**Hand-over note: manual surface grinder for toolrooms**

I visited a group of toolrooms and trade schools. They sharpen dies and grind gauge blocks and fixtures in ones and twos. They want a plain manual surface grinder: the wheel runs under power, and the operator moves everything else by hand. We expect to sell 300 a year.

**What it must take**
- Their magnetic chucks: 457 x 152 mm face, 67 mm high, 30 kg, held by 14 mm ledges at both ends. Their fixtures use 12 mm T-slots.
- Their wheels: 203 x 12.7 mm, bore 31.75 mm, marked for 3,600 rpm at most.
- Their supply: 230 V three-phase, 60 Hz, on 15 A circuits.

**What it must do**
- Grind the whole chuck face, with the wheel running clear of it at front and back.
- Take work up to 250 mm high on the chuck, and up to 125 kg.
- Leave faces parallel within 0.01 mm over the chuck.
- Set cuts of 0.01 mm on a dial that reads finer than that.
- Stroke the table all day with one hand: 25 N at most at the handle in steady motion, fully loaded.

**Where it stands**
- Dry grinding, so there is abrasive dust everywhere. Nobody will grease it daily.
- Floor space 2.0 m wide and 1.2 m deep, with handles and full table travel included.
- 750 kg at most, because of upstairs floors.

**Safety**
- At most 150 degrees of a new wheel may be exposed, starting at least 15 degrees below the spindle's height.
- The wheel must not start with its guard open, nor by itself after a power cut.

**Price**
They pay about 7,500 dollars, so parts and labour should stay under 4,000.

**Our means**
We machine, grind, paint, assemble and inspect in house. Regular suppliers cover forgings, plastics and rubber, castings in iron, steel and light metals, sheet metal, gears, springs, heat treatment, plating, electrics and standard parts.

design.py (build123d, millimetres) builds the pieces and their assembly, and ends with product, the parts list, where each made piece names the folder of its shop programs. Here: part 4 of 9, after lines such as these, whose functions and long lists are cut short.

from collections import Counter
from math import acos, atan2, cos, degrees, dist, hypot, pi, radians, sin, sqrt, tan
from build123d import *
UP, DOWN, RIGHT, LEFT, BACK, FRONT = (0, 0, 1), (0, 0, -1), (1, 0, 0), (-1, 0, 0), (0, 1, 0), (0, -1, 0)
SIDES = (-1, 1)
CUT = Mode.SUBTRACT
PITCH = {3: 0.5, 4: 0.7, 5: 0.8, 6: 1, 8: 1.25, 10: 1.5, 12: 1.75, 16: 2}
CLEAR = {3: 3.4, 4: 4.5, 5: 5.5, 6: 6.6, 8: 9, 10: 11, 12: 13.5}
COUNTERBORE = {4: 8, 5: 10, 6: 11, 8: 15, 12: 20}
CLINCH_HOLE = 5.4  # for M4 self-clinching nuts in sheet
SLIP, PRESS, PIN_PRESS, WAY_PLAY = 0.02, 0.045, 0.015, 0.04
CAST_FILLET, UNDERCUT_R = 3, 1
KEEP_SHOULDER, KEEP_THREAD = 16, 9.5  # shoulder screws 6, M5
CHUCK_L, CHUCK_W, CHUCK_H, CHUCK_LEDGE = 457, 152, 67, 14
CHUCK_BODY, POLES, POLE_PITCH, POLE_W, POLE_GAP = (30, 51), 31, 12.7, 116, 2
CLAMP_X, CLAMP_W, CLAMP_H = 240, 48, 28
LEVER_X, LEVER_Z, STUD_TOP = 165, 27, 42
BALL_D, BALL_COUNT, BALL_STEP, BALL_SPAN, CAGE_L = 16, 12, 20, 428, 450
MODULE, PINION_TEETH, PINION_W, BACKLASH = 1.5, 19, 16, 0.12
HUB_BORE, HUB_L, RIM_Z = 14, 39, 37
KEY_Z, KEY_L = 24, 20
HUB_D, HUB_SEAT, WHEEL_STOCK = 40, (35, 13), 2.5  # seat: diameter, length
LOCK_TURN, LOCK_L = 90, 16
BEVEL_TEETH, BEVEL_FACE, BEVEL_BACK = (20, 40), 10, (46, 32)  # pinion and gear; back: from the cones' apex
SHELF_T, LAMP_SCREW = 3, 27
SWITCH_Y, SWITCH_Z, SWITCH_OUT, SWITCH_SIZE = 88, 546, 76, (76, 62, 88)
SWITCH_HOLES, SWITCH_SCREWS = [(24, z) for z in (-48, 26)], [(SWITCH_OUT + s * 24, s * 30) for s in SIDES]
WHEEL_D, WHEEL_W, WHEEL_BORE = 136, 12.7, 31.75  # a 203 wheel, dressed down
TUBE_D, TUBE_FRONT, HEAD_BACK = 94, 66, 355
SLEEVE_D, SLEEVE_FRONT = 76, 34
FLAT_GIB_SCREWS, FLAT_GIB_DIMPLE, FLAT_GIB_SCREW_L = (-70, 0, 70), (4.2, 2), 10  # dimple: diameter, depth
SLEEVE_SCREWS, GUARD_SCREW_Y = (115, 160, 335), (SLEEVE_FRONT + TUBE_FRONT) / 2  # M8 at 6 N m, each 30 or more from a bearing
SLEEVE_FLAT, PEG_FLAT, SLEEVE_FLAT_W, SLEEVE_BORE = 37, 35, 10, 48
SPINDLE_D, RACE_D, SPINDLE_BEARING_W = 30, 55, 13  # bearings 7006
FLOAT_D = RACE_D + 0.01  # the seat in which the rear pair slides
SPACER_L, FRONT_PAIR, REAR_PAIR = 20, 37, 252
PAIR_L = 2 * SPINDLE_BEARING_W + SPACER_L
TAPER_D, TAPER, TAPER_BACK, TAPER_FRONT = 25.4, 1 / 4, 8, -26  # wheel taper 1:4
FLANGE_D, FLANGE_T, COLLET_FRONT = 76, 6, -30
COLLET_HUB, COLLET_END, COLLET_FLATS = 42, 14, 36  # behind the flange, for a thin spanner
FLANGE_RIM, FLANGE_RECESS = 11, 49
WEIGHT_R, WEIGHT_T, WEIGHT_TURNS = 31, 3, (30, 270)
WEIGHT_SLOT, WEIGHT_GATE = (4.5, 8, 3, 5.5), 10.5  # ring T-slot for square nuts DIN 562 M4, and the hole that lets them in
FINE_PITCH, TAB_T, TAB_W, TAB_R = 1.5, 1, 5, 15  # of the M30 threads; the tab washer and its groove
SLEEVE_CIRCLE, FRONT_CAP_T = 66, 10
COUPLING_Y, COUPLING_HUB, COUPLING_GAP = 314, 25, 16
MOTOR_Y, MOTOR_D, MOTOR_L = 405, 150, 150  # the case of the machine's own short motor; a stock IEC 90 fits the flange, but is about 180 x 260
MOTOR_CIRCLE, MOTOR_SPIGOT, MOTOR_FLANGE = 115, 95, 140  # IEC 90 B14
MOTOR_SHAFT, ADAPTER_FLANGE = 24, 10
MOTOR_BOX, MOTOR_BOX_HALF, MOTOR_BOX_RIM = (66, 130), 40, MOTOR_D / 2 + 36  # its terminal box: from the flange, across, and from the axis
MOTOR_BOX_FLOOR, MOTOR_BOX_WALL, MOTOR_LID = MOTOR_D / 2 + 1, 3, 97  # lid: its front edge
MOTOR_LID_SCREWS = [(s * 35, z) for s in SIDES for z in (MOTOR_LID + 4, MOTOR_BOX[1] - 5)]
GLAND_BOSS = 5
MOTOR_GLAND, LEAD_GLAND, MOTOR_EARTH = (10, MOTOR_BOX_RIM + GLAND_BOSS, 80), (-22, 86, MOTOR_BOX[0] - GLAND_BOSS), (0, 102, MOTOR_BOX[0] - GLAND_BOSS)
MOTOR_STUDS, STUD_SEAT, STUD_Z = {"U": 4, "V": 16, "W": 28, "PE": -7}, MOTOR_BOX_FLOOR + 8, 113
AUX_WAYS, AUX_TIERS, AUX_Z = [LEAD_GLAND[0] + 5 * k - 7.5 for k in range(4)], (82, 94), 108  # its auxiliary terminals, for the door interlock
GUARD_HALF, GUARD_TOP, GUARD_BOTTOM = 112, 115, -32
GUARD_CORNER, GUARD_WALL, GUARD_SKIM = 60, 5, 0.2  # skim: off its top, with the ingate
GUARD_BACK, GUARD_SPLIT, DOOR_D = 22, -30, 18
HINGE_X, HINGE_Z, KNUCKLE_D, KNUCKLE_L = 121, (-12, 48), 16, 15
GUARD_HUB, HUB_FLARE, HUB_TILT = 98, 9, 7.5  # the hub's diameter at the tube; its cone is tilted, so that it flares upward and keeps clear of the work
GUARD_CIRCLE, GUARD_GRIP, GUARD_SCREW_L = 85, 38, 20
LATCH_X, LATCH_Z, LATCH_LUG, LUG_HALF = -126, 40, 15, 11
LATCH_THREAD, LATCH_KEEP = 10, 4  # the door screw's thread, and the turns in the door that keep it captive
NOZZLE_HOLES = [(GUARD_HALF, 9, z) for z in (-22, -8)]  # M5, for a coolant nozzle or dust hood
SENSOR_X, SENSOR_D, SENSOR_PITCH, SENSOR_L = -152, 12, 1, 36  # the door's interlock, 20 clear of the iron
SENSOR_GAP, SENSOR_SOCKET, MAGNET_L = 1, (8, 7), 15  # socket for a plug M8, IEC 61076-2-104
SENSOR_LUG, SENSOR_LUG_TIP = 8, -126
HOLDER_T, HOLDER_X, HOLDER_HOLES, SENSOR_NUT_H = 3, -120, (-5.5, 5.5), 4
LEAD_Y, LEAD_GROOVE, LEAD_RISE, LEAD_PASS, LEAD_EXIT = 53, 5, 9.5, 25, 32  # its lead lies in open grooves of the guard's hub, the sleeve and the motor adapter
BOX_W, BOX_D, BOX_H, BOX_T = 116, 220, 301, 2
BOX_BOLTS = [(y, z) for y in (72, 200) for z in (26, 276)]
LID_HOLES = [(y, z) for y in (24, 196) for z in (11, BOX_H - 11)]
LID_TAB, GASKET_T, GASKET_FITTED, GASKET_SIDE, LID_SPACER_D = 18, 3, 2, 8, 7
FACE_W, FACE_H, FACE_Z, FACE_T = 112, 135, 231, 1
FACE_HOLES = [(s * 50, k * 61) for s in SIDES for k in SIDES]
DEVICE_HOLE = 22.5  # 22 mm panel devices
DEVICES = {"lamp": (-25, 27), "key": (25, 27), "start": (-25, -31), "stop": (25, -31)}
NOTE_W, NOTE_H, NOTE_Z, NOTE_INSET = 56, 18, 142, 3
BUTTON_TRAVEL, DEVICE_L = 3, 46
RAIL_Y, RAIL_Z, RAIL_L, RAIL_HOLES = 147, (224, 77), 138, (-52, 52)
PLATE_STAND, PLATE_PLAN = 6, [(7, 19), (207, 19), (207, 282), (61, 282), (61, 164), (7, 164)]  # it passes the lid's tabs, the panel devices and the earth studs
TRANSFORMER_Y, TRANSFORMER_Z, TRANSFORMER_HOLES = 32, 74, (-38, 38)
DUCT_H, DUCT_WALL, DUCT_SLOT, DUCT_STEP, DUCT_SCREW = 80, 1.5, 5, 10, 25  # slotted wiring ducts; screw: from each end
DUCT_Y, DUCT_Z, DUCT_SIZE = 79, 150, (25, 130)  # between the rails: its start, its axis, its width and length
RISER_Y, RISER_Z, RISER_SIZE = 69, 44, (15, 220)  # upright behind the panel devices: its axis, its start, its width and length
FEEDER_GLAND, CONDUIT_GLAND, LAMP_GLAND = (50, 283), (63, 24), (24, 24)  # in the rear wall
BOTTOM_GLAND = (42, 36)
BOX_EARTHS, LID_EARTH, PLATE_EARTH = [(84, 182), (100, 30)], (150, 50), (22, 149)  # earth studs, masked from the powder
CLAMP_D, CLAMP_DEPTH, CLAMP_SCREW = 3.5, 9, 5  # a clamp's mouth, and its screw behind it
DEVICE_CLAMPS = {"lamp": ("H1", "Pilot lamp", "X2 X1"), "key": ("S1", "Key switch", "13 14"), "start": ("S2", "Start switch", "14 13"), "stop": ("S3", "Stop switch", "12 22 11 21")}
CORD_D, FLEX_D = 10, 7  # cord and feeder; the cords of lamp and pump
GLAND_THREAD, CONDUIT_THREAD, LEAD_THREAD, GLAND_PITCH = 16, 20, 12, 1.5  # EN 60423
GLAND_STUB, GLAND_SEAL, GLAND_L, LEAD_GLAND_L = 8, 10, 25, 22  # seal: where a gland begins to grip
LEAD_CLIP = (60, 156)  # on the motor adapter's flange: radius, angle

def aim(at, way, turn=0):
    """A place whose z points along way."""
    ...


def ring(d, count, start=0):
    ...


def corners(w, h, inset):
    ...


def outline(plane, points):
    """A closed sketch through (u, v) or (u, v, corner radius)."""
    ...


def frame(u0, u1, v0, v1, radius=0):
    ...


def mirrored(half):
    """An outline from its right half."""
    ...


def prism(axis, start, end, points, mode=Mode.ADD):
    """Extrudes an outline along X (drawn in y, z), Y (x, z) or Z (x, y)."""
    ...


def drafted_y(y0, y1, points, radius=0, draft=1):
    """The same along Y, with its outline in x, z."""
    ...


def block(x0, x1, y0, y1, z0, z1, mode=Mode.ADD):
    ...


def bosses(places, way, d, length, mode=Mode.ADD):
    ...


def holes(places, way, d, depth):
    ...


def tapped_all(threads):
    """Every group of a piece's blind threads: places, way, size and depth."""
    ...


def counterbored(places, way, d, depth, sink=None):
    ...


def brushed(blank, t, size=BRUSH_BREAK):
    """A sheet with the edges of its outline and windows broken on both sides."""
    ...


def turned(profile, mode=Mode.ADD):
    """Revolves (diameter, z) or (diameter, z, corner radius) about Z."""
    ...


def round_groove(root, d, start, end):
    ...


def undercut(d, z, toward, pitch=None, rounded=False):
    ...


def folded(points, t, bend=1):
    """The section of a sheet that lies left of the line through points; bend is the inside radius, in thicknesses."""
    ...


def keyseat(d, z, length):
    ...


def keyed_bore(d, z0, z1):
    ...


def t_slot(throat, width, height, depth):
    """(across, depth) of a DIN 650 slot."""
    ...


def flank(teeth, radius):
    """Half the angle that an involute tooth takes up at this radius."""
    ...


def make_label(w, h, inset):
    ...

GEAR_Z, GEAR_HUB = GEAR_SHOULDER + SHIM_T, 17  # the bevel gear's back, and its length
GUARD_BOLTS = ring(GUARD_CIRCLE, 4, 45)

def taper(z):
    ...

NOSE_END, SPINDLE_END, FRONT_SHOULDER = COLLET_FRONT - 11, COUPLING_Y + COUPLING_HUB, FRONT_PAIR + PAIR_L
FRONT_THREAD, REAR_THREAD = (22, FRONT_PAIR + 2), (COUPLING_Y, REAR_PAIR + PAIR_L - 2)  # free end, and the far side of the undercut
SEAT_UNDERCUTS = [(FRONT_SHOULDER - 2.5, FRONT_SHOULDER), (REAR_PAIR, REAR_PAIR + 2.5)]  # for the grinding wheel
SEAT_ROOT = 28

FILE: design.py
def spindle_ends(stock=0):
    """The profiles of nose and tail, each from its end to the body; stock lies on what is ground."""
    seat, front = SPINDLE_D + stock, FRONT_THREAD[0]
    nose = [(10, NOSE_END), (12, NOSE_END + 1), (12, TAPER_FRONT), (taper(TAPER_FRONT) + stock, TAPER_FRONT), (TAPER_D, TAPER_BACK - stock / TAPER), (TAPER_D, front),
            (SPINDLE_D - 2, front), (SPINDLE_D, front + 1), (SPINDLE_D, FRONT_PAIR), (seat, FRONT_PAIR + 1), (seat, FRONT_SHOULDER), (36, FRONT_SHOULDER)]
    tail = [(MOTOR_SHAFT - 2, SPINDLE_END), (MOTOR_SHAFT, SPINDLE_END - 1), (MOTOR_SHAFT, COUPLING_Y), (SPINDLE_D - 2, COUPLING_Y), (SPINDLE_D, COUPLING_Y - 1),
            (SPINDLE_D, REAR_PAIR + PAIR_L), (seat, REAR_PAIR + PAIR_L - 1), (seat, REAR_PAIR), (36, REAR_PAIR)]
    return nose, tail


def make_spindle():
    nose, tail = spindle_ends()
    with BuildPart() as spindle:
        turned([(0, NOSE_END), *nose, *tail[::-1], (0, SPINDLE_END)])
        undercut(12, TAPER_FRONT, -1, rounded=True)
        undercut(SPINDLE_D, FRONT_THREAD[1], -1, FINE_PITCH, rounded=True)
        undercut(SPINDLE_D, REAR_THREAD[1], 1, FINE_PITCH, rounded=True)
        for span in SEAT_UNDERCUTS:
            round_groove(SEAT_ROOT, SPINDLE_D, *span)
        keyseat(MOTOR_SHAFT, COUPLING_Y + COUPLING_HUB / 2, KEY_L)
    return spindle.part


SLEEVE_L, SLEEVE_FLOORS = HEAD_BACK - SLEEVE_FRONT, (FRONT_SHOULDER - SLEEVE_FRONT, REAR_PAIR - 3 - SLEEVE_FRONT)
CAP_SCREWS, ADAPTER_SCREWS = ring(SLEEVE_CIRCLE, 4, 45), ring(SLEEVE_CIRCLE, 6, 30)
SLEEVE_THREADS = {"front cap": ([(x, y, 0) for x, y in CAP_SCREWS], UP, 4, 11), "motor adapter": ([(x, y, SLEEVE_L) for x, y in ADAPTER_SCREWS], DOWN, 5, 13)}
SLEEVE_FLATS = [(GUARD_SCREW_Y - SLEEVE_FRONT, PEG_FLAT), *[(y - SLEEVE_FRONT, SLEEVE_FLAT) for y in SLEEVE_SCREWS]]
KEY_HOLE, KEY_HOLE_D = (0, -SLEEVE_D / 2, COUPLING_Y + COUPLING_HUB / 2 - SLEEVE_FRONT), 6  # lets a key in to the coupling's set screw


def make_sleeve():
    """The front pair stands against a shoulder; the rear pair floats. Set screws bear on its flats at both ends, clear of the bearings."""
    d, length, (front, rear) = SLEEVE_D - SLIP, SLEEVE_L, SLEEVE_FLOORS
    with BuildPart() as sleeve:
        turned([(RACE_D + 1, 0), (d - 2, 0), (d, 1), (d, length - 1), (d - 2, length), (RACE_D + 1, length), (FLOAT_D, length - 0.5), (FLOAT_D, rear), (SLEEVE_BORE, rear),
                (SLEEVE_BORE, front), (RACE_D, front), (RACE_D, 0.5)])
        for z, flat in SLEEVE_FLATS:
            block(-d, d, -d, -flat, z - SLEEVE_FLAT_W / 2, z + SLEEVE_FLAT_W / 2, CUT)
        with BuildSketch(Plane.YZ.offset(-SLEEVE_D / 2)):  # groove for the interlock's lead
            SlotCenterPoint((0, length), (0, LEAD_Y - SLEEVE_FRONT), LEAD_GROOVE)
        extrude(amount=LEAD_GROOVE, mode=CUT)
        holes([KEY_HOLE], BACK, KEY_HOLE_D, SLEEVE_D / 2)
        tapped_all(SLEEVE_THREADS)
    return sleeve.part


# Both spacers of a pair are ground together, so that the matched bearings keep their own preload
INNER_SPACER, OUTER_SPACER = (SPINDLE_D + 0.05, 37), (SLEEVE_BORE, RACE_D - 0.05)


def make_inner_spacer():
    return make_tube(*INNER_SPACER, SPACER_L)


def make_outer_spacer():
    return make_tube(*OUTER_SPACER, SPACER_L)


CAP_D, CAP_GAP = SLEEVE_D - 0.5, 0.1  # the cap stands off the sleeve, so that its spigot clamps the outer rings
CAP_SPIGOT = FRONT_PAIR - SLEEVE_FRONT + CAP_GAP
LABYRINTH_D, LABYRINTH_L, LABYRINTH_GAP, LABYRINTH_GROOVES, LABYRINTH_PINS = 40, 21, 0.3, [(-7, -5), (-11, -9)], ring(36, 2)
FLINGER_D, FLINGER_BORE, FLINGER_PLAY, FLINGER_LAP = 56, 50, 0.5, 4
FLINGER_EDGE = -CAP_SPIGOT - FRONT_CAP_T - FLINGER_PLAY
CAP_BORE, CAP_GUTTER = LABYRINTH_D + 2 * LABYRINTH_GAP, (48, -7.5, -2.5)  # gutter: diameter, from, to
CAP_DRAIN, CAP_DRAIN_D = (0, CAP_D / 2, sum(CAP_GUTTER[1:]) / 2), 4
CAP_NOSE = [*[(FLINGER_BORE - 2 * LABYRINTH_GAP, -FRONT_CAP_T - z) for z in (FLINGER_LAP, 0)], (CAP_D - 1, -FRONT_CAP_T), (CAP_D, 0.5 - FRONT_CAP_T)]


def make_front_cap():  # z = 0 faces the sleeve, and +y is down
    """Its nose runs inside the flinger's rim; what still creeps in is thrown off into the gutter, and drains out below."""
    (inside, spigot), bore = OUTER_SPACER, CAP_BORE
    with BuildPart() as cap:
        turned([(bore, CAP_NOSE[0][1]), *CAP_NOSE, (CAP_D, 0), (spigot, 0), (spigot, CAP_SPIGOT), (inside, CAP_SPIGOT), (inside, 0), (bore, 0)])
        turned(frame(bore, *CAP_GUTTER), CUT)
        holes([CAP_DRAIN], FRONT, CAP_DRAIN_D, (CAP_D - bore) / 2)
        counterbored([(x, y, -FRONT_CAP_T) for x, y in CAP_SCREWS], UP, 4, FRONT_CAP_T)
    return cap.part


LABYRINTH_BODY = [(INNER_SPACER[1], 0), (INNER_SPACER[1], -1), (LABYRINTH_D, -1), (LABYRINTH_D, FLINGER_EDGE), (FLINGER_D, FLINGER_EDGE)]


def make_labyrinth_nut():  # M30 x 1.5 LH; z = 0 bears on the inner ring
    """Its front is a flinger, whose rim laps over the cap's nose: the gap turns three times before it reaches the gutter."""
    with BuildPart() as nut:
        turned([(SPINDLE_D, 0), *LABYRINTH_BODY, (FLINGER_D, -LABYRINTH_L), (SPINDLE_D, -LABYRINTH_L)])
        turned(frame(LABYRINTH_D, FLINGER_BORE, FLINGER_EDGE - FLINGER_LAP, FLINGER_EDGE), CUT)
        for span in LABYRINTH_GROOVES:
            turned(frame(LABYRINTH_D - 2.4, LABYRINTH_D, *span), CUT)
        holes([(x, y, -LABYRINTH_L) for x, y in LABYRINTH_PINS], UP, 3, 3)
    return nut.part


WHEEL_SEAT, COLLET_SHOULDER, FLANGE_RELIEF = WHEEL_BORE - 0.05, 2 - WHEEL_W - FLANGE_T, 55
COLLET_NOSE = [(SPINDLE_D - 2, COLLET_FRONT), (SPINDLE_D, COLLET_FRONT + 1), (SPINDLE_D, COLLET_SHOULDER), (WHEEL_SEAT, COLLET_SHOULDER)]
COLLET_BACK = [(COLLET_HUB, COLLET_END), (COLLET_HUB, TAPER_BACK), (48, TAPER_BACK), (FLANGE_D, 4), (FLANGE_D, 0)]


def make_collet():
    """Wheel bore 31.75, on the 1:4 taper; thread M30 x 1.5 LH, with a groove for the tab washer.
    A spanner on its flats, from below and behind the wheel, holds it against the collet nut and the spindle nut."""
    with BuildPart() as collet:
        turned([(taper(COLLET_FRONT), COLLET_FRONT), *COLLET_NOSE, (WHEEL_SEAT, 1), (FLANGE_RELIEF, 1), (FLANGE_RELIEF, 0), *COLLET_BACK[::-1], (taper(COLLET_END), COLLET_END)])
        for s in SIDES:
            block(-COLLET_HUB, COLLET_HUB, s * COLLET_FLATS / 2, s * COLLET_HUB, TAPER_BACK, COLLET_END, CUT)
        undercut(SPINDLE_D, COLLET_SHOULDER, -1, FINE_PITCH)
        holes([(TAB_R, 0, COLLET_FRONT)], UP, TAB_W, COLLET_SHOULDER - COLLET_FRONT)
    return collet.part


def make_tab_washer():
    """Keeps a slipping wheel from turning the nut."""
    with BuildPart() as washer:
        with BuildSketch():
            Circle(COLLET_NUT[-1][0] / 2)
            Circle(SPINDLE_D / 2 + 0.2, mode=CUT)
            with Locations((TAB_R, 0)):
                Circle(TAB_W / 2 - 0.3)
        extrude(amount=TAB_T)
    return washer.part


WEIGHT_LIP, GATE_AT = WEIGHT_SLOT[3] - WEIGHT_SLOT[2], (-WEIGHT_R, 0, FLANGE_RIM)


def make_wheel_flange():  # z = 0 bears on the wheel
    """The balance weights slide in its ring slot, and are clamped at any angle."""
    with BuildPart() as flange:
        turned([(WHEEL_BORE, 1), (FLANGE_RELIEF, 1), (FLANGE_RELIEF, 0), (FLANGE_D, 0), (FLANGE_D, FLANGE_RIM - 0.5), (FLANGE_D - 1, FLANGE_RIM),
                (FLANGE_RECESS, FLANGE_RIM), (FLANGE_RECESS, FLANGE_T), (WHEEL_BORE, FLANGE_T)])
        turned([(2 * (WEIGHT_R + u), FLANGE_RIM - v) for u, v in t_slot(*WEIGHT_SLOT)], CUT)
        holes([GATE_AT], DOWN, WEIGHT_GATE, WEIGHT_SLOT[3])
    return flange.part


def make_balance_weight():
    with BuildPart() as weight:
        with BuildSketch():
            RectangleRounded(11, 20, 3)
            Circle(CLEAR[4] / 2, mode=CUT)
        extrude(amount=WEIGHT_T)
    return weight.part


NUT_H, SPINDLE_NUT_COLLAR, SPINDLE_NUT_FLATS = 10, (26, 3), 18
COLLET_NUT_H = 20
COLLET_NUT, COLLET_NUT_PINS = [(45, COLLET_NUT_H), (48, COLLET_NUT_H - 1.5), (48, 0)], ring(38.5, 4)


def make_collet_nut():  # M30 x 1.5 LH
    """Its outer half is the thread for the puller, which jacks the wheel set off against the spindle's end. A pin spanner in its face turns it."""
    with BuildPart() as nut:
        turned([(SPINDLE_D, 0), (SPINDLE_D, COLLET_NUT_H), *COLLET_NUT])
        holes([(x, y, COLLET_NUT_H) for x, y in COLLET_NUT_PINS], DOWN, 4, 5)
    return nut.part


def make_spindle_nut():  # M12 LH
    with BuildPart() as nut:
        bosses([(0, 0, 0)], UP, *SPINDLE_NUT_COLLAR)
        hexagon(SPINDLE_NUT_FLATS, 0, NUT_H)
        holes([(0, 0, 0)], UP, 12, NUT_H)
    return nut.part


ADAPTER_L, ADAPTER_FLOOR, ADAPTER_EARTH, LEAD_X = MOTOR_Y - HEAD_BACK, 14, (0, 60), (LEAD_GROOVE - SLEEVE_D) / 2
# The lead climbs out of the sleeve's groove and passes under the rear shutters: the floor and the end of each step
LEAD_STEPS = [(LEAD_GROOVE - SLEEVE_D / 2, LEAD_RISE), (6 - TUBE_D / 2, LEAD_PASS), (4.5 - TUBE_D / 2, LEAD_EXIT)]
MOTOR_SCREWS, ADAPTER_TAPS = ring(MOTOR_CIRCLE, 4, 45), [ADAPTER_EARTH, *ring(2 * LEAD_CLIP[0], 1, LEAD_CLIP[1])]
ADAPTER_OUTSIDE = [(RACE_D - 1, -4), (RACE_D - SLIP, -3.5), (RACE_D - SLIP, 0), (TUBE_D - 2, 0), (TUBE_D, 1), (TUBE_D, ADAPTER_L - ADAPTER_FLANGE, 1), (MOTOR_FLANGE, ADAPTER_L - ADAPTER_FLANGE)]
ADAPTER_INSIDE = [(MOTOR_SPIGOT, ADAPTER_L), (MOTOR_SPIGOT, ADAPTER_L - 3.5), (78, ADAPTER_L - 3.5), (78, ADAPTER_FLOOR), (46, ADAPTER_FLOOR), (46, -4)]


def make_motor_adapter():
    """Rear cap of the cartridge, and bell for an IEC 90 B14 motor."""
    with BuildPart() as adapter:
        turned([*ADAPTER_OUTSIDE, (MOTOR_FLANGE, ADAPTER_L), *ADAPTER_INSIDE])
        holes([(x, y, 0) for x, y in ADAPTER_SCREWS], UP, CLEAR[5], ADAPTER_FLOOR)
        holes([(x, y, ADAPTER_L) for x, y in MOTOR_SCREWS], DOWN, CLEAR[8], ADAPTER_FLANGE)
        holes([(x, y, ADAPTER_L) for x, y in ADAPTER_TAPS], DOWN, 4, ADAPTER_FLANGE)
        for floor, end in LEAD_STEPS:
            with BuildSketch(Plane.YZ.offset(floor)):
                SlotCenterPoint((0, 0), (0, end), LEAD_GROOVE)
            extrude(amount=-TUBE_D / 2 - floor, mode=CUT)
    return adapter.part


def guard_outline(inset):
    """Inset, it is that of the room, which is open below."""
    half, top, radius, bottom = GUARD_HALF - inset, GUARD_TOP - inset, GUARD_CORNER - inset, GUARD_BOTTOM - 6 * inset
    return [(-half, bottom), (half, bottom), (half, top, radius), (-half, top, radius)]


def guard_room(face):
    return drafted_y(GUARD_SPLIT, face + (GUARD_WALL if face < GUARD_SPLIT else -GUARD_WALL), guard_outline(GUARD_WALL), 4)


def guard_shell(face):
    """One half of the guard, from the split to its face."""
    with BuildPart() as shell:
        add(drafted_y(GUARD_SPLIT, face, guard_outline(0)))
        fillet(shell.edges().filter_by_position(Axis.Y, face - 0.1, face + 0.1).sort_by(Axis.Z)[1:], 8)
        add(guard_room(face), mode=CUT)
    return shell.part


# Each eye of the hinges: its milled face, and the way in which it runs from there
GUARD_EYES, DOOR_EYES = [(HINGE_Z[0], 1), (HINGE_Z[1], -1)], [(HINGE_Z[0] - 0.2, -1), (HINGE_Z[1], 1)]
EYE_ROOT, DOOR_FACE = GUARD_HALF + 0.5, GUARD_SPLIT - DOOR_D
DOOR_STOP_Z, DOOR_STOP_W, DOOR_STOP_TIP = sum(HINGE_Z) / 2, 14, HINGE_X + KNUCKLE_D / 2


def knuckles(eyes, toward):
    """As cast, each with its web to the wall that lies toward +y or -y."""
    for z, way in eyes:
        with Locations(aim((HINGE_X, GUARD_SPLIT, z), (0, 0, way))):
            add(make_turned((0, -4), (KNUCKLE_D, -2), (KNUCKLE_D, KNUCKLE_L - 1), (0, KNUCKLE_L + 1)))
        add(drafted_y(GUARD_SPLIT, GUARD_SPLIT + toward * 7, frame(GUARD_HALF - 2, HINGE_X, z - way * 1.5, z + way * (KNUCKLE_L - 1.5)), draft=2))


def hinge_eyes(eyes, d):
    for z, way in eyes:
        block(EYE_ROOT, HINGE_X + KNUCKLE_D, GUARD_SPLIT - KNUCKLE_D, GUARD_SPLIT + KNUCKLE_D, z, z - 5 * way, CUT)
        holes([(HINGE_X, GUARD_SPLIT, z)], (0, 0, way), d, KNUCKLE_L + 2)


def guard_lug(tip, z, reach, radius):
    """On the left wall, from the split: for the door's screw, or the holder of its interlock."""
    root = GUARD_WALL - 1 - GUARD_HALF
    return drafted_y(GUARD_SPLIT, GUARD_SPLIT + reach, [(tip, z - LUG_HALF, radius), (root, z - LUG_HALF), (root, z + LUG_HALF), (tip, z + LUG_HALF, radius)])


def guard_lugs(toward):
    return [guard_lug(SENSOR_LUG_TIP, 0, toward * SENSOR_LUG, CAST_FILLET), guard_lug(LATCH_X - LUG_HALF, LATCH_Z, toward * LATCH_LUG, LUG_HALF - 1)]


HOLDER_TAPS = [(HOLDER_X, GUARD_SPLIT, z) for z in HOLDER_HOLES]

def make_interlock_holder():  # origin on the switch's axis
    """Of aluminium: it holds the switch, or its magnet, away from the guard's iron, which would shunt the field."""
    with BuildPart() as holder:
        prism("Z", 0, HOLDER_T, frame(-LUG_HALF, HOLDER_X - SENSOR_X + 5.5, -LUG_HALF, LUG_HALF, 3))
        holes([(0, 0, 0)], UP, SENSOR_D + 0.2, HOLDER_T)
        holes([(HOLDER_X - SENSOR_X, v, 0) for v in HOLDER_HOLES], UP, CLEAR[4], HOLDER_T)
    return holder.part


GUARD_INSIDE, GUARD_SEAT = GUARD_BACK - GUARD_WALL, (0, GUARD_SCREW_Y, PEG_FLAT + 1 + GUARD_SCREW_L)
GUARD_DRAIN, GUARD_DRAIN_D = (0, SLEEVE_FRONT + CAP_DRAIN[2], -GUARD_HUB / 2 - 5), 7  # under the front cap's


def guard_hub():
    """With stock on its end."""
    with BuildPart() as hub:
        with Locations(aim((0, TUBE_FRONT, 0), FRONT) * Rot(-HUB_TILT, 0, -90)):
            Cone(*[GUARD_HUB / 2 + s * TUBE_FRONT * tan(radians(HUB_FLARE)) for s in SIDES], 2 * TUBE_FRONT)
        block(-GUARD_HALF, GUARD_HALF, GUARD_INSIDE, TUBE_FRONT + WHEEL_STOCK, -GUARD_TOP, GUARD_TOP, Mode.INTERSECT)
    return hub.part


def cast_wheel_guard():
    stop = [DOOR_STOP_Z + s * DOOR_STOP_W / 2 for s in SIDES]
    with BuildPart() as blend:  # of the hub into the back wall
        add(guard_hub())
        block(-GUARD_HUB, GUARD_HUB, GUARD_INSIDE + 1, GUARD_BACK, -GUARD_HUB, GUARD_TOP - 35)
        fillet(blend.faces().filter_by(Axis.Y).sort_by(Axis.Y)[-2].inner_wires()[0].edges(), CAST_FILLET)
        split(bisect_by=Plane.XY.offset(GUARD_BOTTOM + 2))
    with BuildPart() as guard:
        add([guard_shell(GUARD_BACK), guard_hub(), blend.part])
        add(drafted_y(GUARD_BACK + 8, GUARD_SCREW_Y + 10, frame(-10, 10, SLEEVE_D / 2, GUARD_SEAT[2] + 2, 3), 2, 1.5))  # boss for the top screw
        fillet(guard.edges(Select.NEW), 2)
        add(guard_lugs(1))
        fillet(guard.edges(Select.NEW).filter_by(lambda e: e.center().Y > GUARD_SPLIT + 1), 2)
        knuckles(GUARD_EYES, 1)
        # the open door stands against this lug
        add([drafted_y(GUARD_SPLIT, GUARD_SPLIT + reach, frame(x, DOOR_STOP_TIP, *stop), draft=2) for x, reach in ((GUARD_HALF - 2, DOOR_STOP_W), (HINGE_X + 2, GUARD_HALF - HINGE_X))])
    return guard.part


def make_wheel_guard():
    """Centred on the sleeve and bolted to the head's tube. The top screw seats on its boss; its tip only keys the sleeve, clear of the flat."""
    with BuildPart() as guard:
        add(cast_wheel_guard())
        split(bisect_by=Plane.XZ.offset(-TUBE_FRONT))
        split(bisect_by=Plane.XY.offset(GUARD_TOP - GUARD_SKIM), keep=Keep.BOTTOM)
        hinge_eyes(GUARD_EYES, 6 - PIN_PRESS)
        holes([(0, 0, 0)], BACK, SLEEVE_D, TUBE_FRONT)
        counterbored([(x, GUARD_INSIDE, z) for x, z in GUARD_BOLTS], BACK, 5, TUBE_FRONT, TUBE_FRONT - GUARD_GRIP - GUARD_INSIDE)
        holes([GUARD_SEAT], DOWN, 8, GUARD_SCREW_L + 1)
        holes([GUARD_SEAT], UP, COUNTERBORE[8], 5)
        holes([(LATCH_X, GUARD_SPLIT, LATCH_Z)], BACK, 6, LATCH_LUG)
        holes(NOZZLE_HOLES, LEFT, 5, GUARD_WALL + 1)
        holes(HOLDER_TAPS, BACK, 4, SENSOR_LUG)
        holes([GUARD_DRAIN], UP, GUARD_DRAIN_D, GUARD_HUB / 2)
        block(-TUBE_D, 0, LEAD_Y - 3, TUBE_FRONT, -LEAD_GROOVE / 2, LEAD_GROOVE / 2, CUT)  # for the interlock's lead
    return guard.part


def cast_guard_door():
    with BuildPart() as door:
        add(guard_shell(DOOR_FACE))
        knuckles(DOOR_EYES, -1)
        add(guard_lugs(-1))
    return door.part


def make_guard_door():  # drawn shut
    with BuildPart() as door:
        add(cast_guard_door())
        hinge_eyes(DOOR_EYES, 6.1)
        holes(HOLDER_TAPS, FRONT, 4, SENSOR_LUG)
        holes([(LATCH_X, GUARD_SPLIT, LATCH_Z)], FRONT, 6, LATCH_LUG)
        holes([(LATCH_X, GUARD_SPLIT, LATCH_Z)], FRONT, CLEAR[6], LATCH_LUG - LATCH_KEEP)
    return door.part


# ---------------------------------------------------------------- control box

def make_box_shell():
    """Top, front and bottom, with two tabs for the lid."""
    t, edge, middle = BOX_T, BOX_W - BOX_T, BOX_W / 2
    with BuildPart() as shell:
        prism("X", 0, edge, folded([(BOX_D, BOX_H), (0, BOX_H), (0, 0), (BOX_D, 0)], t))
        block(edge - 3 * t, edge, 10, BOX_D - 10, 0, BOX_H, CUT)
        prism("Y", 12, BOX_D - 12, folded([(edge - 3 * t, 0), (edge, 0), (edge, LID_TAB)], t))
        prism("Y", 12, BOX_D - 12, folded([(edge, BOX_H - LID_TAB), (edge, BOX_H), (edge - 3 * t, BOX_H)], t))
        holes([(edge, y, z) for y, z in LID_HOLES], LEFT, CLINCH_HOLE, t)
        holes([(middle + x, 0, FACE_Z + z) for x, z in FACE_HOLES], BACK, CLINCH_HOLE, t)
        holes([(middle + x, 0, FACE_Z + z) for x, z in DEVICES.values()], BACK, DEVICE_HOLE, t)
        holes([(middle + x, 0, NOTE_Z + z) for x, z in corners(NOTE_W, NOTE_H, NOTE_INSET)], BACK, 2.1, t)
        holes([(*BOTTOM_GLAND, 0)], UP, GLAND_THREAD + 0.2, t)
    return shell.part


def make_box_back():
    t = BOX_T
    with BuildPart() as back:
        prism("Z", t, BOX_H - t, folded([(BOX_W - t, BOX_D), (0, BOX_D), (0, t)], t))
        fillet(back.edges().filter_by(Axis.X).group_by(Axis.Y)[0], t)
        holes([(0, y, z) for y, z in BOX_BOLTS], RIGHT, CLEAR[6], t)
        for (x, z), d in ((FEEDER_GLAND, GLAND_THREAD), (CONDUIT_GLAND, CONDUIT_THREAD), (LAMP_GLAND, GLAND_THREAD)):
            holes([(x, BOX_D, z)], FRONT, d + 0.2, t)
        holes([(x, BOX_D, z) for x, z in BOX_EARTHS], FRONT, CLEAR[4], t)
    return back.part


def cut_box_lid():
    with BuildPart() as lid:
        prism("Z", 0, BOX_T, frame(0, BOX_D, 0, BOX_H, 2 * BOX_T))
        holes([(y, z, 0) for y, z in [*LID_HOLES, LID_EARTH]], UP, CLEAR[4], BOX_T)
    return lid.part


def make_box_lid():
    return brushed(cut_box_lid(), BOX_T)


def make_lid_gasket():  # drawn free
    with BuildPart() as gasket:
        prism("Z", 0, GASKET_T, frame(0, BOX_D, 0, BOX_H, 2 * BOX_T))
        prism("Z", 0, GASKET_T, frame(GASKET_SIDE, BOX_D - GASKET_SIDE, LID_TAB, BOX_H - LID_TAB, 2 * BOX_T), CUT)
        holes([(y, z, 0) for y, z in LID_HOLES], UP, LID_SPACER_D, GASKET_T)
    return gasket.part


def make_face_plate():
    with BuildPart() as plate:
        with BuildSketch():
            RectangleRounded(FACE_W, FACE_H, 4)
            with Locations(*FACE_HOLES):
                Circle(CLEAR[4] / 2, mode=CUT)
            with Locations(*DEVICES.values()):
                Circle(DEVICE_HOLE / 2, mode=CUT)
        extrude(amount=FACE_T)
    return plate.part


def make_note_plate():
    return make_label(NOTE_W, NOTE_H, NOTE_INSET)


GEAR_SCREWS = [*[(RAIL_Y + u, z) for z in RAIL_Z for u in RAIL_HOLES], *[(TRANSFORMER_Y, TRANSFORMER_Z + u) for u in TRANSFORMER_HOLES],
               *[(DUCT_Y + u, DUCT_Z) for u in (DUCT_SCREW, DUCT_SIZE[1] - DUCT_SCREW)], *[(RISER_Y, RISER_Z + u) for u in (DUCT_SCREW, RISER_SIZE[1] - DUCT_SCREW)]]


def make_mounting_plate():
    with BuildPart() as plate:
        prism("Z", 0, BOX_T, [(y, z, 3) for y, z in PLATE_PLAN])
        holes([(y, z, 0) for y, z in BOX_BOLTS], UP, CLEAR[6], BOX_T)
        holes([(y, z, 0) for y, z in GEAR_SCREWS], UP, CLINCH_HOLE, BOX_T)
        holes([(*PLATE_EARTH, 0)], UP, CLEAR[4], BOX_T)
    return plate.part


# ---------------------------------------------------------------- bought parts

SOCKET_HEAD = {4: (7, 3), 5: (8.5, 4), 6: (10, 5), 8: (13, 6), 10: (16, 8), 12: (18, 10)}  # across, key
BUTTON_HEAD = {4: (7.6, 2.2, 2.5), 5: (9.5, 2.75, 3), 6: (10.5, 3.3, 4)}  # across, high, key
PAN_HEAD = {4: (8, 3.1), 5: (9.5, 3.7)}
HEXAGON = {8: (13, 5.3, 6.8), 10: (16, 6.4, 8.4), 16: (24, 10, 14.8)}  # across flats, head, nut
WASHER = {8: (8.4, 16, 1.6), 10: (10.5, 20, 2)}


def hexagon(flats, z0, z1, mode=Mode.ADD):
    prism("Z", z0, z1, ring(flats / cos(radians(30)), 6), mode)


def make_screw(standard, d, length):
    shank = [(0, -length), (d - 1.2, -length), (d, 0.6 - length), (d, 0)]
    with BuildPart() as screw:
        if standard == "ISO4762":
            across, key = SOCKET_HEAD[d]
            turned([*shank, (across, 0), (across, 0.9 * d), (0.9 * across, d), (0, d)])
            hexagon(key, 0.45 * d, d, CUT)
        elif standard == "ISO7380":
            across, high, key = BUTTON_HEAD[d]
            turned([*shank, (across, 0), (across, 0.2 * high), (0.8 * across, 0.65 * high), (0.45 * across, high), (0, high)])
            hexagon(key, 0.4 * high, high, CUT)
        elif standard == "ISO7045":
            across, high = PAN_HEAD[d]
            turned([*shank, (across, 0), (across, high, 0.6 * high), (0, high)])
            with Locations((0, 0, high)):
                for turn in (0, 90):
                    Box(d, 0.2 * d, high, rotation=(0, 0, turn), mode=CUT)
        else:
            turned([*shank, (0, 0)])
            if standard == "ISO4017":
                hexagon(HEXAGON[d][0], 0, HEXAGON[d][1])
            elif standard == "ISO4026":
                hexagon(d / 2, -0.39 * length, 0, CUT)
    return screw.part


def make_shoulder_screw():  # z = 0 is under its head
    tip = -KEEP_SHOULDER - KEEP_THREAD
    with BuildPart() as screw:
        turned([(0, tip), (4, tip), (5, tip + 0.5), (5, -KEEP_SHOULDER), (6, -KEEP_SHOULDER), (6, 0), (10, 0), (10, 4), (9, 4.5), (0, 4.5)])
        hexagon(3, 2, 4.5, CUT)
    return screw.part


def make_dog_point_screw():  # z = 0 is its point
    with BuildPart() as screw:
        turned([(0, 0), (4, 0), (4, 3), (6, 4), (6, FLAT_GIB_SCREW_L), (0, FLAT_GIB_SCREW_L)])
        hexagon(3, FLAT_GIB_SCREW_L - 3.5, FLAT_GIB_SCREW_L, CUT)
    return screw.part


def make_nut(d, flats, height):
    with BuildPart() as nut:
        hexagon(flats, 0, height)
        holes([(0, 0, 0)], UP, d, height)
    return nut.part


def make_lock_nut():
    with BuildPart() as nut:
        add(make_nut(10, 16, 8.4))
        turned([(10, 8.4), (15, 8.4), (15, 11.4, 1.1), (10, 11.4)])
    return nut.part


def make_dome_nut():
    with BuildPart() as nut:
        hexagon(16, 0, 8)
        turned([(0, 8), (15.2, 8), (15.2, 20, 7.4), (0, 20)])
        holes([(0, 0, 0)], UP, 10, 12)
    return nut.part


def make_turned(*profile):
    with BuildPart() as part:
        turned(profile)
    return part.part


def make_tube(bore, d, length):
    return make_turned((bore, 0), (d, 0), (d, length), (bore, length))


def make_pin(d, length):
    return make_turned((0, 0), (0.8 * d, 0), (d, 0.1 * d), (d, length - 0.1 * d), (0.8 * d, length), (0, length))


def make_ball():
    with BuildPart() as ball:
        Sphere(BALL_D / 2)
    return ball.part


def make_thumb_screw(d, length, head, high):
    return make_turned((0, -length), (d, -length), (d, 0), (2 * d, 0), (2 * d, high - 4), (head, high - 4), (head, high, 1), (0, high))


DOOR_SCREW_L = LATCH_LUG + LATCH_THREAD


def make_door_screw():  # captive: its shank is waisted behind the thread
    return make_turned((0, -DOOR_SCREW_L), (4.8, -DOOR_SCREW_L), (6, 0.6 - DOOR_SCREW_L), (6, -LATCH_LUG), (4.5, -LATCH_LUG), (4.5, 0), (24, 0, 1), (24, 6, 1), (0, 6))


def make_square_nut():  # DIN 562 M4
    with BuildPart() as nut:
        block(-3.5, 3.5, -3.5, 3.5, 0, 2.2)
        holes([(0, 0, 0)], UP, 4, 2.2)
    return nut.part


def make_rivet(grip):
    return make_turned((0, -grip - 1.2), (3.5, -grip - 1.2, 1.1), (3.5, -grip), (2, -grip), (2, 0), (3.5, 0), (3.5, 1.2, 1.1), (0, 1.2))


def make_handle():
    return make_turned((0, -13), (8, -13), (8, 0), (13, 0), (13, 5), (9, 16, 12), (21, 46, 32), (13, 64, 5), (0, 64))


def make_short_handle():
    return make_turned((0, -12), (8, -12), (8, 0), (15, 0), (18, 32, 30), (17, 40, 4), (0, 40))


def make_lock_lever():
    grip = make_turned((0, 0), (7, 0), (7, 36), (12, 56, 4), (0, 56))
    with BuildPart() as lever:
        turned([(0, -LOCK_L), (6.8, -LOCK_L), (8, 0.6 - LOCK_L), (8, 0), (16, 0), (16, 16, 5), (0, 16)])
        with Locations(Pos(0, 0, 9) * Rot(0, 58, 0)):
            add(grip)
    return lever.part


def make_bevel_gear(which):
    """Straight bevel gear; the cones' apex is the origin, and the gear lies below it."""
    teeth, back = BEVEL_TEETH[which], BEVEL_BACK[which]
    cone = atan2(teeth, BEVEL_TEETH[1 - which])
    reach = MODULE * hypot(*BEVEL_TEETH) / 2
    small, virtual = 1 - BEVEL_FACE / reach, teeth / cos(cone)

    def at(height, factor=1):
        return (2 * factor * (reach * sin(cone) + height * cos(cone)), factor * (height * sin(cone) - reach * cos(cone)))

    def gap(factor):
        pitch = MODULE * virtual / 2
        half = [(r * sin(pi / virtual - flank(virtual, r)), r - pitch) for r in [pitch + MODULE * h for h in (-1.25, -0.5, 0.2, 1.1)]]
        plane = Plane((factor * reach * sin(cone), 0, -factor * reach * cos(cone)), x_dir=(0, 1, 0), z_dir=(sin(cone), 0, -cos(cone)))
        return [plane.from_local_coords((factor * u, factor * v)) for u, v in mirrored(half)]

    hub, face = ((24, 23 - back), (30, GEAR_HUB - back))[which]
    heel, toe = at(-2.2 * MODULE), at(-2.2 * MODULE, small)
    inner, outer = gap(small - 0.05), gap(1.05)
    sides = [(inner[k - 1], inner[k], outer[k], outer[k - 1]) for k in range(len(inner))]
    cutter = Solid(Shell([Face(Wire.make_polygon(side)) for side in (inner, outer, *sides)]))
    with BuildPart() as gear:
        turned([(0, -back), (hub, -back), (hub, heel[1] - 0.5), heel, at(MODULE), at(MODULE, small), toe, (toe[0] - 1, face), (0, face)])
        with PolarLocations(0, teeth, 180 / teeth):
            add(cutter, mode=CUT)
        keyed_bore((12, HUB_BORE)[which], -back, 0)
        if which == 0:
            holes([(0, 0, 7 - back)], LEFT, 5, hub)
    return gear.part


def make_coupling_hub():  # jaw hub 19; z = 0 is the face that carries the claws
    with BuildPart() as hub:
        turned([(0, -COUPLING_HUB), (40, -COUPLING_HUB), (40, 0), (0, 0)])
        with PolarLocations(0, 3, -15):
            add(Solid.revolve(outline(Plane.XZ, frame(12.5, 20, 0, COUPLING_GAP - 2)), 30, Axis.Z))
        keyed_bore(MOTOR_SHAFT, -COUPLING_HUB, 0)
        holes([(0, 0, -COUPLING_HUB / 2)], LEFT, 5, 20)
    return hub.part


def make_spider():
    with BuildPart() as spider:
        turned([(18, 0), (24, 0), (24, COUPLING_GAP - 4), (18, COUPLING_GAP - 4)])
        with PolarLocations(0, 6, 15):
            add(Solid.revolve(outline(Plane.XZ, frame(11, 20, 0, COUPLING_GAP - 4)), 30, Axis.Z))
        bosses([(x, y, -2) for x, y in ring(33, 6, 30)], UP, 3, COUPLING_GAP)
    return spider.part


MOTOR_BOX_PLAN, MOTOR_LID_SEAT = frame(-MOTOR_BOX_HALF, MOTOR_BOX_HALF, *MOTOR_BOX, 6), MOTOR_BOX_RIM - MOTOR_BOX_WALL
MOTOR_TAPS = [(MOTOR_GLAND, FRONT, CONDUIT_THREAD, GLAND_PITCH), (LEAD_GLAND, UP, LEAD_THREAD, GLAND_PITCH), (MOTOR_EARTH, UP, 4, PITCH[4])]


def make_motor_case():  # z = 0 is the flange's seat; the terminal box lies toward +y
    half, wall = MOTOR_BOX_HALF, MOTOR_BOX_WALL
    with BuildPart() as case:
        turned([(26, -3), (MOTOR_SPIGOT, -3), (MOTOR_SPIGOT, 0), (MOTOR_FLANGE, 0), (MOTOR_FLANGE, 8), (MOTOR_D - 3, 12), (MOTOR_D - 3, 100), (MOTOR_D, 100),
                (MOTOR_D, MOTOR_L, 20), (0, MOTOR_L), (0, 120), (25.1, 120), (25.1, 0), (26, 0)])
        prism("Y", 55, MOTOR_BOX_RIM, MOTOR_BOX_PLAN)
        prism("X", half, half + 1, frame(MOTOR_D / 2 + 3, MOTOR_D / 2 + 32, MOTOR_BOX[0] + 7, MOTOR_BOX[1] - 7, 2))  # wiring plate
        for d in (40, 60, 80, 100):  # fan grille
            turned([(d - 10, MOTOR_L - 3), (d, MOTOR_L - 3), (d, MOTOR_L), (d - 10, MOTOR_L)], CUT)
        with Locations((0, 0, MOTOR_L - 1.5)):
            for turn in (45, 135):
                Box(104, 5, 3, rotation=(0, 0, turn))
        holes([(x, y, 0) for x, y in MOTOR_SCREWS], UP, 8, 16)
        # inside the terminal box; its lid comes off beside the conduit
        prism("Y", MOTOR_BOX_FLOOR, MOTOR_LID_SEAT, frame(wall - half, half - wall, MOTOR_BOX[0] + wall, MOTOR_BOX[1] - wall, wall), CUT)
        block(-half, half, MOTOR_LID_SEAT, MOTOR_BOX_RIM, MOTOR_LID, MOTOR_BOX[1], CUT)
        bosses([(x, MOTOR_BOX_FLOOR, z) for x, z in MOTOR_LID_SCREWS], BACK, 7, MOTOR_LID_SEAT - MOTOR_BOX_FLOOR)
        bosses([(MOTOR_STUDS["PE"], MOTOR_BOX_FLOOR, STUD_Z)], BACK, 9, STUD_SEAT - 2 - MOTOR_BOX_FLOOR)
        for at, way, d, _ in MOTOR_TAPS:
            bosses([at], way, d + 7, GLAND_BOSS)
            holes([at], way, d, GLAND_STUB - 0.5 * (at == MOTOR_EARTH))
    return case.part


def make_motor_lid():  # with its four captive screws
    with BuildPart() as lid:
        prism("Y", MOTOR_LID_SEAT, MOTOR_BOX_RIM, MOTOR_BOX_PLAN)
        split(bisect_by=Plane.XY.offset(MOTOR_LID))
        bosses([(x, MOTOR_BOX_RIM, z) for x, z in MOTOR_LID_SCREWS], BACK, 5.5, 2)
    return lid.part


def make_motor_board():  # carries the studs U, V and W, with a barrier between each two
    u, v, w, _ = MOTOR_STUDS.values()
    with BuildPart() as board:
        block(u - 6, w + 6, MOTOR_BOX_FLOOR, STUD_SEAT - 2, STUD_Z - 7, STUD_Z + 7)
        for x in ((u + v) / 2, (v + w) / 2):
            block(x - 0.5, x + 0.5, STUD_SEAT - 2, STUD_SEAT + 1, STUD_Z - 7, STUD_Z + 7)
    return board.part


def make_motor_terminals():  # four ways, each with two push-in clamps
    with BuildPart() as strip:
        block(AUX_WAYS[0] - 2.5, AUX_WAYS[-1] + 2.5, MOTOR_BOX_FLOOR, AUX_TIERS[1] + 4, AUX_Z, AUX_Z + 13)
        holes([(x, y, AUX_Z) for x in AUX_WAYS for y in AUX_TIERS], UP, CLAMP_D, CLAMP_DEPTH)
    return strip.part


def make_motor_shaft():
    with BuildPart() as shaft:
        turned([(0, -50), (MOTOR_SHAFT - 2, -50), (MOTOR_SHAFT, -49), (MOTOR_SHAFT, 0), (25, 0), (25, 119.9), (0, 119.9)])
        keyseat(MOTOR_SHAFT, COUPLING_HUB / 2 - 50, KEY_L)
    return shaft.part


def make_interlock():  # z = 0 is its face
    with BuildPart() as switch:
        bosses([(0, 0, 0)], UP, SENSOR_D, SENSOR_L)
        holes([(0, 0, SENSOR_L)], DOWN, *SENSOR_SOCKET)
    return switch.part


def make_pole_grid():
    """The brass that parts the poles of the chuck's top plate."""
    with BuildPart() as grid:
        with BuildSketch(Plane.XY.offset(CHUCK_BODY[1])):
            Rectangle(POLES * POLE_PITCH + POLE_GAP, POLE_W + 2 * POLE_GAP)
            with GridLocations(POLE_PITCH, 0, POLES, 1):
                Rectangle(POLE_PITCH - POLE_GAP, POLE_W, mode=CUT)
        extrude(amount=CHUCK_H - CHUCK_BODY[1])
    return grid.part


def make_chuck():
    half, side, (low, high) = CHUCK_L / 2, CHUCK_W / 2, CHUCK_BODY
    with BuildPart() as chuck:
        prism("Y", -side, side, mirrored([(half, 0), (half, CHUCK_LEDGE + 2), (half - 11, CHUCK_LEDGE + 2), (half - 11, low)]))
        prism("Z", low, high, frame(4 - half, half - 4, 2 - side, side - 2, 2))
        prism("Z", high, CHUCK_H, frame(-half, half, -side, side))
        add(make_pole_grid(), mode=CUT)
        bosses([(LEVER_X + s * 26, -side, LEVER_Z - 9) for s in SIDES], FRONT, 6, 16)
        bosses([(LEVER_X, -side, LEVER_Z)], BACK, 24, 4)
        holes([(LEVER_X, -side, LEVER_Z)], BACK, 16.1, 40)
        for s in SIDES:  # seats for the clamps, holes for an end stop
            block(s * (half - 11), s * half, -CLAMP_W / 2 - 0.1, CLAMP_W / 2 + 0.1, CHUCK_LEDGE, CHUCK_LEDGE + 2, CUT)
            holes([(s * half, k * 46, CHUCK_H - 8) for k in SIDES], (-s, 0, 0), 5, 10)
    return chuck.part


def make_chuck_lever():  # z = 0 is the chuck's front
    grip = make_turned((0, 0), (10, 0), (10, 140), (16, 142), (22, 170, 8), (0, 170))
    with BuildPart() as lever:
        turned([(0, -40), (16, -40), (16, 0), (20, 0), (20, 5), (0, 5)])
        block(-11, 11, -11, 11, 5, 22)
        block(-60, 0, -6, 6, 8, 19)
        with Locations(aim((-60, 0, 13.5), LEFT)):
            add(grip)
    return lever.part


def make_t_nut(d, neck, head, high, total):  # DIN 508; z = 0 is the shoulder
    with BuildPart() as nut:
        block(-head / 2, head / 2, -head / 2, head / 2, -high, 0)
        block(-head / 2, head / 2, -neck / 2, neck / 2, 0, total - high)
        holes([(0, 0, -high)], UP, d, total)
    return nut.part


LAMP_BASE_H, LAMP_CORD = 84, (0, 32, 20)


def make_lamp_base():
    with BuildPart() as base:
        prism("Z", 0, 5, frame(-33, 33, -33, 33, 4))
        prism("Z", 5, 60, ring(60, 8, 22.5))
        turned([(0, 60), (50, 60), (44, 66), (24, 66), (22, LAMP_BASE_H), (0, LAMP_BASE_H)])
        block(-7, 7, -32, -26, 22, 44)  # rocker switch
        bosses([LAMP_CORD], FRONT, FLEX_D + 4, 5)  # its cord's strain relief bush
        holes([(s * LAMP_SCREW, k * LAMP_SCREW, 0) for s in SIDES for k in SIDES], UP, CLEAR[4], 5)
    return base.part


def make_gooseneck():  # with the lamp's head
    shade = make_turned((0, -6), (20, -6), (27, 0), (27, 4), (24, 4), (24, 52), (60, 56), (80, 66), (80, 74), (84, 74), (84, 148, 3), (72, 148), (72, 142), (0, 142))
    with BuildPart() as arm:
        with BuildLine(Plane.YZ) as neck:
            stem = Line((0, 0), (0, 41))
            bend = JernArc(stem @ 1, stem % 1, 80, -65)
            JernArc(bend @ 1, bend % 1, 610, -25)
        with BuildSketch():
            Circle(8)
        sweep(path=neck.line)
        with Locations(aim(neck.line @ 1, BACK)):
            add(shade)
            with PolarLocations(27, 12), Locations((0, 0, 58)):  # vents
                Box(16, 5, 16, mode=CUT)
            with PolarLocations(42, 24), Locations((0, 0, 109)):  # flutes
                Box(2, 4, 60, mode=CUT)
    return arm.part


def make_cord_hook():
    with BuildPart() as hook:
        with BuildLine() as line:
            FilletPolyline((0, 0, -14), (0, 0, 88), (0, 24, 88), radius=12)
        with BuildSketch(Plane.XY.offset(-14)):
            Circle(4)
        sweep(path=line.line)
        turned([(0, 0), (16, 0), (16, 3), (0, 3)])
    return hook.part


ISOLATOR_GLANDS = [(x, s * (SWITCH_SIZE[2] / 2 + 13), 24) for s, x in zip(SIDES, (-4, -22))]  # in from below, out at the top
ISOLATOR_COVER = 14
KNOB_X, KNOB_STEM, ISOLATOR_WALL, POLE_BLOCK = 14, 15, 3, (36, 34)  # the switch block: width, height
CONTACT_X, CONTACT_Z, CONTACT_HALF, CONTACT_BAR, EARTH_BAR_X = (-12, 0, 12), 24, POLE_BLOCK[1] / 2, 8, -12


def isolator_room():
    w, deep, h = SWITCH_SIZE
    prism("Z", ISOLATOR_WALL, deep - 4, frame(4 - w / 2, w / 2 - 4, 4 - h / 2, h / 2 - 4, 12), CUT)


def make_isolator():  # z = 0 is its back
    w, deep, h = SWITCH_SIZE
    with BuildPart() as box:
        prism("Z", 0, deep - ISOLATOR_COVER, frame(1 - w / 2, w / 2 - 1, 1 - h / 2, h / 2 - 1, 5))
        for mouth, inward in zip(ISOLATOR_GLANDS, (BACK, FRONT)):  # cord grips, with their cap nuts drawn tight
            bosses([mouth], inward, GLAND_THREAD, 14)
            add(aim(mouth, inward) * make_nut(CORD_D, 18, 10))
            holes([mouth], inward, CORD_D, 24)
        isolator_room()
        feet = [(x - SWITCH_OUT, z, 0) for x, z in SWITCH_SCREWS]
        bosses(feet, UP, 9, 12)
        holes(feet, UP, 4, 10)
    return box.part


def make_isolator_cover():  # its four captive screws lie in the corners
    w, deep, h = SWITCH_SIZE
    with BuildPart() as cover:
        prism("Z", deep - ISOLATOR_COVER, deep, frame(-w / 2, w / 2, -h / 2, h / 2, 6))
        holes([(x, y, deep) for x, y in corners(w, h, 7)], DOWN, 7, 3)
        isolator_room()
        holes([(KNOB_X, 0, deep)], DOWN, 10.1, KNOB_STEM)
    return cover.part


def make_isolator_contact():  # one pole, closed: its two terminals and the bridge between them as one bar
    with BuildPart() as contact:
        prism("Y", -CONTACT_HALF, CONTACT_HALF, frame(-CONTACT_BAR / 2, CONTACT_BAR / 2, CONTACT_Z - CONTACT_BAR / 2, CONTACT_Z + CONTACT_BAR / 2, 1))
    return contact.part


def make_isolator_switch():  # three poles, fed from below; z = 0 is the enclosure's back
    (w, h), top = POLE_BLOCK, SWITCH_SIZE[1] - 5
    with BuildPart() as switch:
        prism("X", -w / 2, w / 2, mirrored([(h / 2, ISOLATOR_WALL), (h / 2, 36), (9, 36), (9, top)]))
        holes([(x, s * (h / 2 - 4), 36) for x in CONTACT_X for s in SIDES], DOWN, 4, 10)
        with Locations([(x, 0, 0) for x in CONTACT_X]):
            add(make_isolator_contact(), mode=CUT)
        holes([(0, 0, SWITCH_SIZE[1])], DOWN, 10.1, KNOB_STEM)
    return switch.part


def make_isolator_knob():
    with BuildPart() as knob:
        turned([(0, -KNOB_STEM), (10, -KNOB_STEM), (10, 0), (38, 0), (36, 5), (0, 5)])
        prism("Z", 5, 20, frame(-7, 7, -28, 28, 5))
    return knob.part


PANEL_GRIP, KEY_OUT = BOX_T + FACE_T, 41


def device_clamps(name):
    """The mouths of a panel device's push-in clamps, in a row on its back."""
    marks = DEVICE_CLAMPS[name][2].split()
    return {mark: ((k + 0.5) * 14 / len(marks) - 7, 0, -DEVICE_L) for k, mark in enumerate(marks)}


def make_device(name, front, bore=0):
    """A 22 mm panel device: the bezel's outline in front of z = 0, a threaded neck and the contact block behind."""
    top = front[-1][1]
    with BuildPart() as device:
        turned([(0, -16), (22, -16), (22, 0), *front, (0, top)])
        block(-7.5, 7.5, -7.5, 7.5, -DEVICE_L, -16)
        holes(device_clamps(name).values(), UP, 3, CLAMP_DEPTH)
        if bore:
            holes([(0, 0, top)], DOWN, bore, 8)
    return device.part


def flutes(d, z0, z1, count):
    """The straight knurl of a bezel or button."""
    with PolarLocations(d / 2, count), Locations((0, 0, (z0 + z1) / 2)):
        Box(0.9, 0.9, z1 - z0, rotation=(0, 0, 45), mode=CUT)


def make_knurled_device(name, front, bore=0):
    d, high = front[1]
    with BuildPart() as device:
        add(make_device(name, front, bore))
        flutes(d, 0.5, high + 1, 40)
    return device.part

def make_stop_button():
    with BuildPart() as button:
        turned([(0, BUTTON_TRAVEL - 8), (17.9, BUTTON_TRAVEL - 8), (17.9, 6), (33, 10), (33, 17, 1), (20, 20, 20), (0, 20)])
        flutes(33, 9, 18, 40)
    return button.part


def make_key_switch():
    with BuildPart() as switch:
        add(make_device("key", [(31, 0), (31, 3), (27, 3), (27, 15), (23, 16), (23, 27), (20, 28), (20, KEY_OUT - 1), (18, KEY_OUT)], 10))
        hexagon(28, 3, 8)
    return switch.part


def make_key_barrel():
    with BuildPart() as barrel:
        turned([(0, -8), (9.9, -8), (9.9, 0.5), (0, 0.5)])
        Box(1.6, 7, 10, rotation=(0, 0, 45), mode=CUT)
        turned([(0, -1), (2.5, -1), (5.5, 0.5), (0, 0.5)], CUT)  # leads the key in
    return barrel.part


def make_legend():
    with BuildPart() as legend:
        prism("Z", 0, 0.5, [(-17, -17, 15), (17, -17, 15), (17, 21, 3), (-17, 21, 3)])
        holes([(0, 0, 0)], UP, DEVICE_HOLE, 0.5)
    return legend.part
